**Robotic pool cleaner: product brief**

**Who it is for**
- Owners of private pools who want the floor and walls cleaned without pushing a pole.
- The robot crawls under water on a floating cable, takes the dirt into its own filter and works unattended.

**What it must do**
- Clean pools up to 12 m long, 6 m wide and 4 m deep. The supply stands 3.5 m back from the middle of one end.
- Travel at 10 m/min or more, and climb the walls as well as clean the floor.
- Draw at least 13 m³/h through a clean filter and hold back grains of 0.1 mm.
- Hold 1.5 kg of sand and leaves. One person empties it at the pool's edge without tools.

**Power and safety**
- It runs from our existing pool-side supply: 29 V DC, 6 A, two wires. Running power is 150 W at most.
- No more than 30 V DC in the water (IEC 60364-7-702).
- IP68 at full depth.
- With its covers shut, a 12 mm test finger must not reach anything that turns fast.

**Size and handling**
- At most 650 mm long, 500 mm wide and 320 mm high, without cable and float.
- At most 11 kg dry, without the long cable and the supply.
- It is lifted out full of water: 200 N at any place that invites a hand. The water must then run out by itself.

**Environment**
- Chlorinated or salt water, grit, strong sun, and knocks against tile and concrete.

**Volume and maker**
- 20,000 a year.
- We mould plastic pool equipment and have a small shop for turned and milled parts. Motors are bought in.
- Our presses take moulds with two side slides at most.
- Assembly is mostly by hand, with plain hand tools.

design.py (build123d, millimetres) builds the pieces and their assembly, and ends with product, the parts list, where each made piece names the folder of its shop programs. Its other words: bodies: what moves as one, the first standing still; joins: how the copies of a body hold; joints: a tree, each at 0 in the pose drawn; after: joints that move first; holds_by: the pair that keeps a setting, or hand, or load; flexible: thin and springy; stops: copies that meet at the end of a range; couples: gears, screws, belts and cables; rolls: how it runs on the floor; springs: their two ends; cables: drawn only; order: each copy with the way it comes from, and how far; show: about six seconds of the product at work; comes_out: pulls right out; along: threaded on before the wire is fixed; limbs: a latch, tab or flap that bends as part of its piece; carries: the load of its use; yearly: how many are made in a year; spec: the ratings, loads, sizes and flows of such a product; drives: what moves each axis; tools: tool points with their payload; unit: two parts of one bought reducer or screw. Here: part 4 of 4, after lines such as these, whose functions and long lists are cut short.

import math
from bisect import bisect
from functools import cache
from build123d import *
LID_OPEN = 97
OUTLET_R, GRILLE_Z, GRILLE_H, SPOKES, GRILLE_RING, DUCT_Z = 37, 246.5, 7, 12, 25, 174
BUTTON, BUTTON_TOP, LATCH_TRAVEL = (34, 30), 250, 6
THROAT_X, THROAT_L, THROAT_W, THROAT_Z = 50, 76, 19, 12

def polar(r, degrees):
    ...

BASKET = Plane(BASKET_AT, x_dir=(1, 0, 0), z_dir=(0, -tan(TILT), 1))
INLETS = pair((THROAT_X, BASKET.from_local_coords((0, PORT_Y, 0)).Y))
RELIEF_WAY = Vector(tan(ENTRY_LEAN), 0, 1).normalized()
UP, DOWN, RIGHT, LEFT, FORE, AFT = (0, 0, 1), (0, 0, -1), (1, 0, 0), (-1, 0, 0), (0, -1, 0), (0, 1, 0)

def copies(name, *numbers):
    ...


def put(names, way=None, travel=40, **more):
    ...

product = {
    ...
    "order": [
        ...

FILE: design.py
        put("Right side frame-1", RIGHT, 25), put(copies("Frame screw", 1, 2, 3), RIGHT, 30), put("@side wheel", RIGHT, 25), put("Right side panel-1", RIGHT, 35),
        put("Left side frame-1", LEFT, 25), put(copies("Frame screw", 4, 5, 6), LEFT, 30), put("@left side", LEFT, 35), put(copies("Panel screw", 1, 2, 3, 4, 5, 6), DOWN, 25),
        put("Buoyancy block-1", UP, 130), put("@filter", BASKET.z_dir, 210),
        put("@top", UP, 200), put(["Right shoulder cover-1", "Left shoulder cover-1"], UP, 80), put(copies("Shell screw", 1, 2, 3, 4), UP, 110),
        # The cable passes plug first through spring and well, then through nut, washer and seal, which follow it into the gland; the cable is listed after them
        put("Supply plug-1", UP, 120), put("Gland seal-1", UP, 100), put("Gland washer-1", UP, 100), put("Gland nut-1", UP, 100),
        put("Relief spring-1", RELIEF_WAY, 60), put("Floating cable-1", in_place="threaded"), put("Cable clamp-1", UP, 80), put(copies("Clamp screw", 1, 2), UP, 90),
        put("@outlet", UP, 120), put(copies("Cover screw", 1, 2, 3), UP, 50), put("@float 2", DOWN, 20), put("@float 1", UP, 20),
    ],
    "show": [
        {"move": {"impeller": 1440, "inlet flap 1": 55, "inlet flap 2": 55}, "seconds": 0.8},
        {"move": {"drive": 540, "impeller": 5400}, "seconds": 2, "steady": True},
        {"move": {"drive": 0, "impeller": 8640, "side wheel": 180}, "seconds": 1.6, "steady": True},
        {"move": {"latch": LATCH_TRAVEL, "inlet flap 1": 0, "inlet flap 2": 0}, "seconds": 0.3},
        {"move": {"lid": LID_OPEN}, "seconds": 0.7},
        {"move": {"filter": 150}, "seconds": 0.8},
    ],
    "carries": [{"on": ["Filter basket-1"], "newtons": 15}],
    "spec": {
        "size": [535, None, None],  # the cable stands out sideways and upward
        "grams": 8500,
        "volts": 29, "watts": 150, "ip": 68,
        "loads": [{"on": "Handle liner-1", "newtons": 200, "way": UP}],  # lifted out full of water
        "flows": [{"of": "water", "bar": 0.1, "in": (*INLETS[1], THROAT_Z + 3), "out": (*polar(31, 15), GRILLE_Z - 2), "open": {"inlet flap 1": 55, "inlet flap 2": 55}}],
    },
}
